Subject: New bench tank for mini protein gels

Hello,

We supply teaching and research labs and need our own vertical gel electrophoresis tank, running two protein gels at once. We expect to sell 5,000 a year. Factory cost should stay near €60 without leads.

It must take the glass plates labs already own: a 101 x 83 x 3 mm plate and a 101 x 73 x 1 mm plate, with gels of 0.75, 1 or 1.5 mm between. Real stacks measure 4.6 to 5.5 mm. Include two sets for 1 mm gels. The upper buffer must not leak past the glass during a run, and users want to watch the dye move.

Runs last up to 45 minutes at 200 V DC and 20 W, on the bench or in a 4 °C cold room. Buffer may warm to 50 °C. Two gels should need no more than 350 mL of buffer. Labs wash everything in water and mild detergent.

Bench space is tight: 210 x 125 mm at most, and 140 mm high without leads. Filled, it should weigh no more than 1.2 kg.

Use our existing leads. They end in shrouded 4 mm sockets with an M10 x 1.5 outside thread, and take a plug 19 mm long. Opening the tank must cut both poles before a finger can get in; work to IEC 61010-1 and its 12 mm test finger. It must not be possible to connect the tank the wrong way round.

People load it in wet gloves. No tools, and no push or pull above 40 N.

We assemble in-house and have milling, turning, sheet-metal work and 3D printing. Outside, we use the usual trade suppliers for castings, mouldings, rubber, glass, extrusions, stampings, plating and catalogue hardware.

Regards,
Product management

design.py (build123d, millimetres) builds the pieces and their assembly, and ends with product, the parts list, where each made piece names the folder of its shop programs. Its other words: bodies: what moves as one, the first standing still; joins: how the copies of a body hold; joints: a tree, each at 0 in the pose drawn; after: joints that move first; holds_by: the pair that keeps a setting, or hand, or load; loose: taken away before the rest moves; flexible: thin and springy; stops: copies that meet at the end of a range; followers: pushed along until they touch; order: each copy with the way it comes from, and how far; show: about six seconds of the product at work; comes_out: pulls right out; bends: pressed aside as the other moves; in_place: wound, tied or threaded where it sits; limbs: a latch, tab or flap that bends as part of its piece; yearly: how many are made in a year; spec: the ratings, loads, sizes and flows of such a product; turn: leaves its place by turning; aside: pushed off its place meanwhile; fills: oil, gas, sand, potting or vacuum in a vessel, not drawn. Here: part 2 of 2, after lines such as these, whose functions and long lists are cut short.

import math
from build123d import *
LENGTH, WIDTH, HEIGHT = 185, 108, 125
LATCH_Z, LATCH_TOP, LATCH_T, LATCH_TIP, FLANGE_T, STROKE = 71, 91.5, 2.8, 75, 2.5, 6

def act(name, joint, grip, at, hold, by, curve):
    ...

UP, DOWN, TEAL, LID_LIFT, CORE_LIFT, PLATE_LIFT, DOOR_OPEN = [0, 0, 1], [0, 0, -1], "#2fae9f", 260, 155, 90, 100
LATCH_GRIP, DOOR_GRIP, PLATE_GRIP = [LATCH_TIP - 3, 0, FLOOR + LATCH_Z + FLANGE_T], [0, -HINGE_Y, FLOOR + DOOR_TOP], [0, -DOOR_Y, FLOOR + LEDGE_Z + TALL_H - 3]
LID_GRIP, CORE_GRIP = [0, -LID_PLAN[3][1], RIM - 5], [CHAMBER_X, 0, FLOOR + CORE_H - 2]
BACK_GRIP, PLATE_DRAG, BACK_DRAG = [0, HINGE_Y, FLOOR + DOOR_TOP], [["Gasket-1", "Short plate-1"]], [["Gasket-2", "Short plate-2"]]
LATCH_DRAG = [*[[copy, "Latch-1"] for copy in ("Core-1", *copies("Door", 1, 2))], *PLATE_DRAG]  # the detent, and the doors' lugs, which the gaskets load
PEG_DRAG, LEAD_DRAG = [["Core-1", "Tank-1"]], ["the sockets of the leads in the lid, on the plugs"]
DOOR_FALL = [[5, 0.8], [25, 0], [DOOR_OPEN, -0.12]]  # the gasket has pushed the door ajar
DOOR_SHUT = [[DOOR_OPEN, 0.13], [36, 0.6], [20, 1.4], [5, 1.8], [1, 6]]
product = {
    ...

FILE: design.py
    "spec": {
        "size": [LENGTH, WIDTH, HEIGHT], "volts": 200, "watts": 20, "range_c": [4, 50], "meets": ["water"],
        "mates": [["Tall plate-1", "gel plates"], ["Short plate-1", "gel plates"], ["Plug-1", "4 mm plug"], ["Lid-1", "M10"]],
        "wetted": ["Tank-1", "Core-1", "Door-1", "Gasket-1", "Hinge pin-1", "Tall plate-1", "Short plate-1", "Spacer-1", "Anode-1", "Cathode-1", "Anode sleeve-1", "Cathode sleeve-1"],
        "acts": [
            act("lift the lid off", "lid", "Lid-1", LID_GRIP, "Tank-1", LEAD_DRAG, [[0, 7.7], [10, 7.7], [13, 0.7], [40, 0.7]]),
            act("lift the core out", "core", "Core-1", CORE_GRIP, "Tank-1", PEG_DRAG, [[0, 12.5], [4, 12.5], [5, 3.6], [CORE_LIFT, 3.6]]),
            act("push a latch down", "black latch", "Latch-1", LATCH_GRIP, "Core-1", LATCH_DRAG, [[0, 9], [0.7, 20], [1, 11], [1.9, 11], [2.2, 0], [4, 1], [STROKE, 1]]),
            act("swing a door open", "front door", "Door-1", DOOR_GRIP, "Core-1", PLATE_DRAG, DOOR_FALL),
            act("swing the other door open", "back door", "Door-2", BACK_GRIP, "Core-1", BACK_DRAG, DOOR_FALL),
            act("draw the plates out", "front plates.slide", "Tall plate-1", PLATE_GRIP, "Core-1", PLATE_DRAG, [[0, 1.5], [6, 0.85], [PLATE_LIFT, 0.85]]),
            act("slide the plates in", "front plates.slide", "Tall plate-1", PLATE_GRIP, "Core-1", PLATE_DRAG, [[PLATE_LIFT, -0.85], [6, -0.85], [0, -0.2]]),
            act("shut the door", "front door", "Door-1", DOOR_GRIP, "Core-1", PLATE_DRAG, DOOR_SHUT),
            act("shut the other door", "back door", "Door-2", BACK_GRIP, "Door-1", BACK_DRAG, DOOR_SHUT),  # from here one hand pinches both doors
            act("push a latch up", "black latch", "Latch-1", LATCH_GRIP, "Door-1", LATCH_DRAG, [[STROKE, 1], [4.8, 11], [1.9, 23], [1.6, 10], [0.7, 10], [0, 5]]),
            act("lower the core", "core", "Core-1", CORE_GRIP, "Tank-1", PEG_DRAG, [[CORE_LIFT, -3.6], [5, -3.6], [4.2, 18], [4, 5.5], [0, 5.5]]),
            act("put the lid on", "lid", "Lid-1", LID_GRIP, "Tank-1", LEAD_DRAG, [[40, -0.7], [13, -0.7], [10, 9], [9, 6.3], [0, 6.3]]),
        ],
    },
}
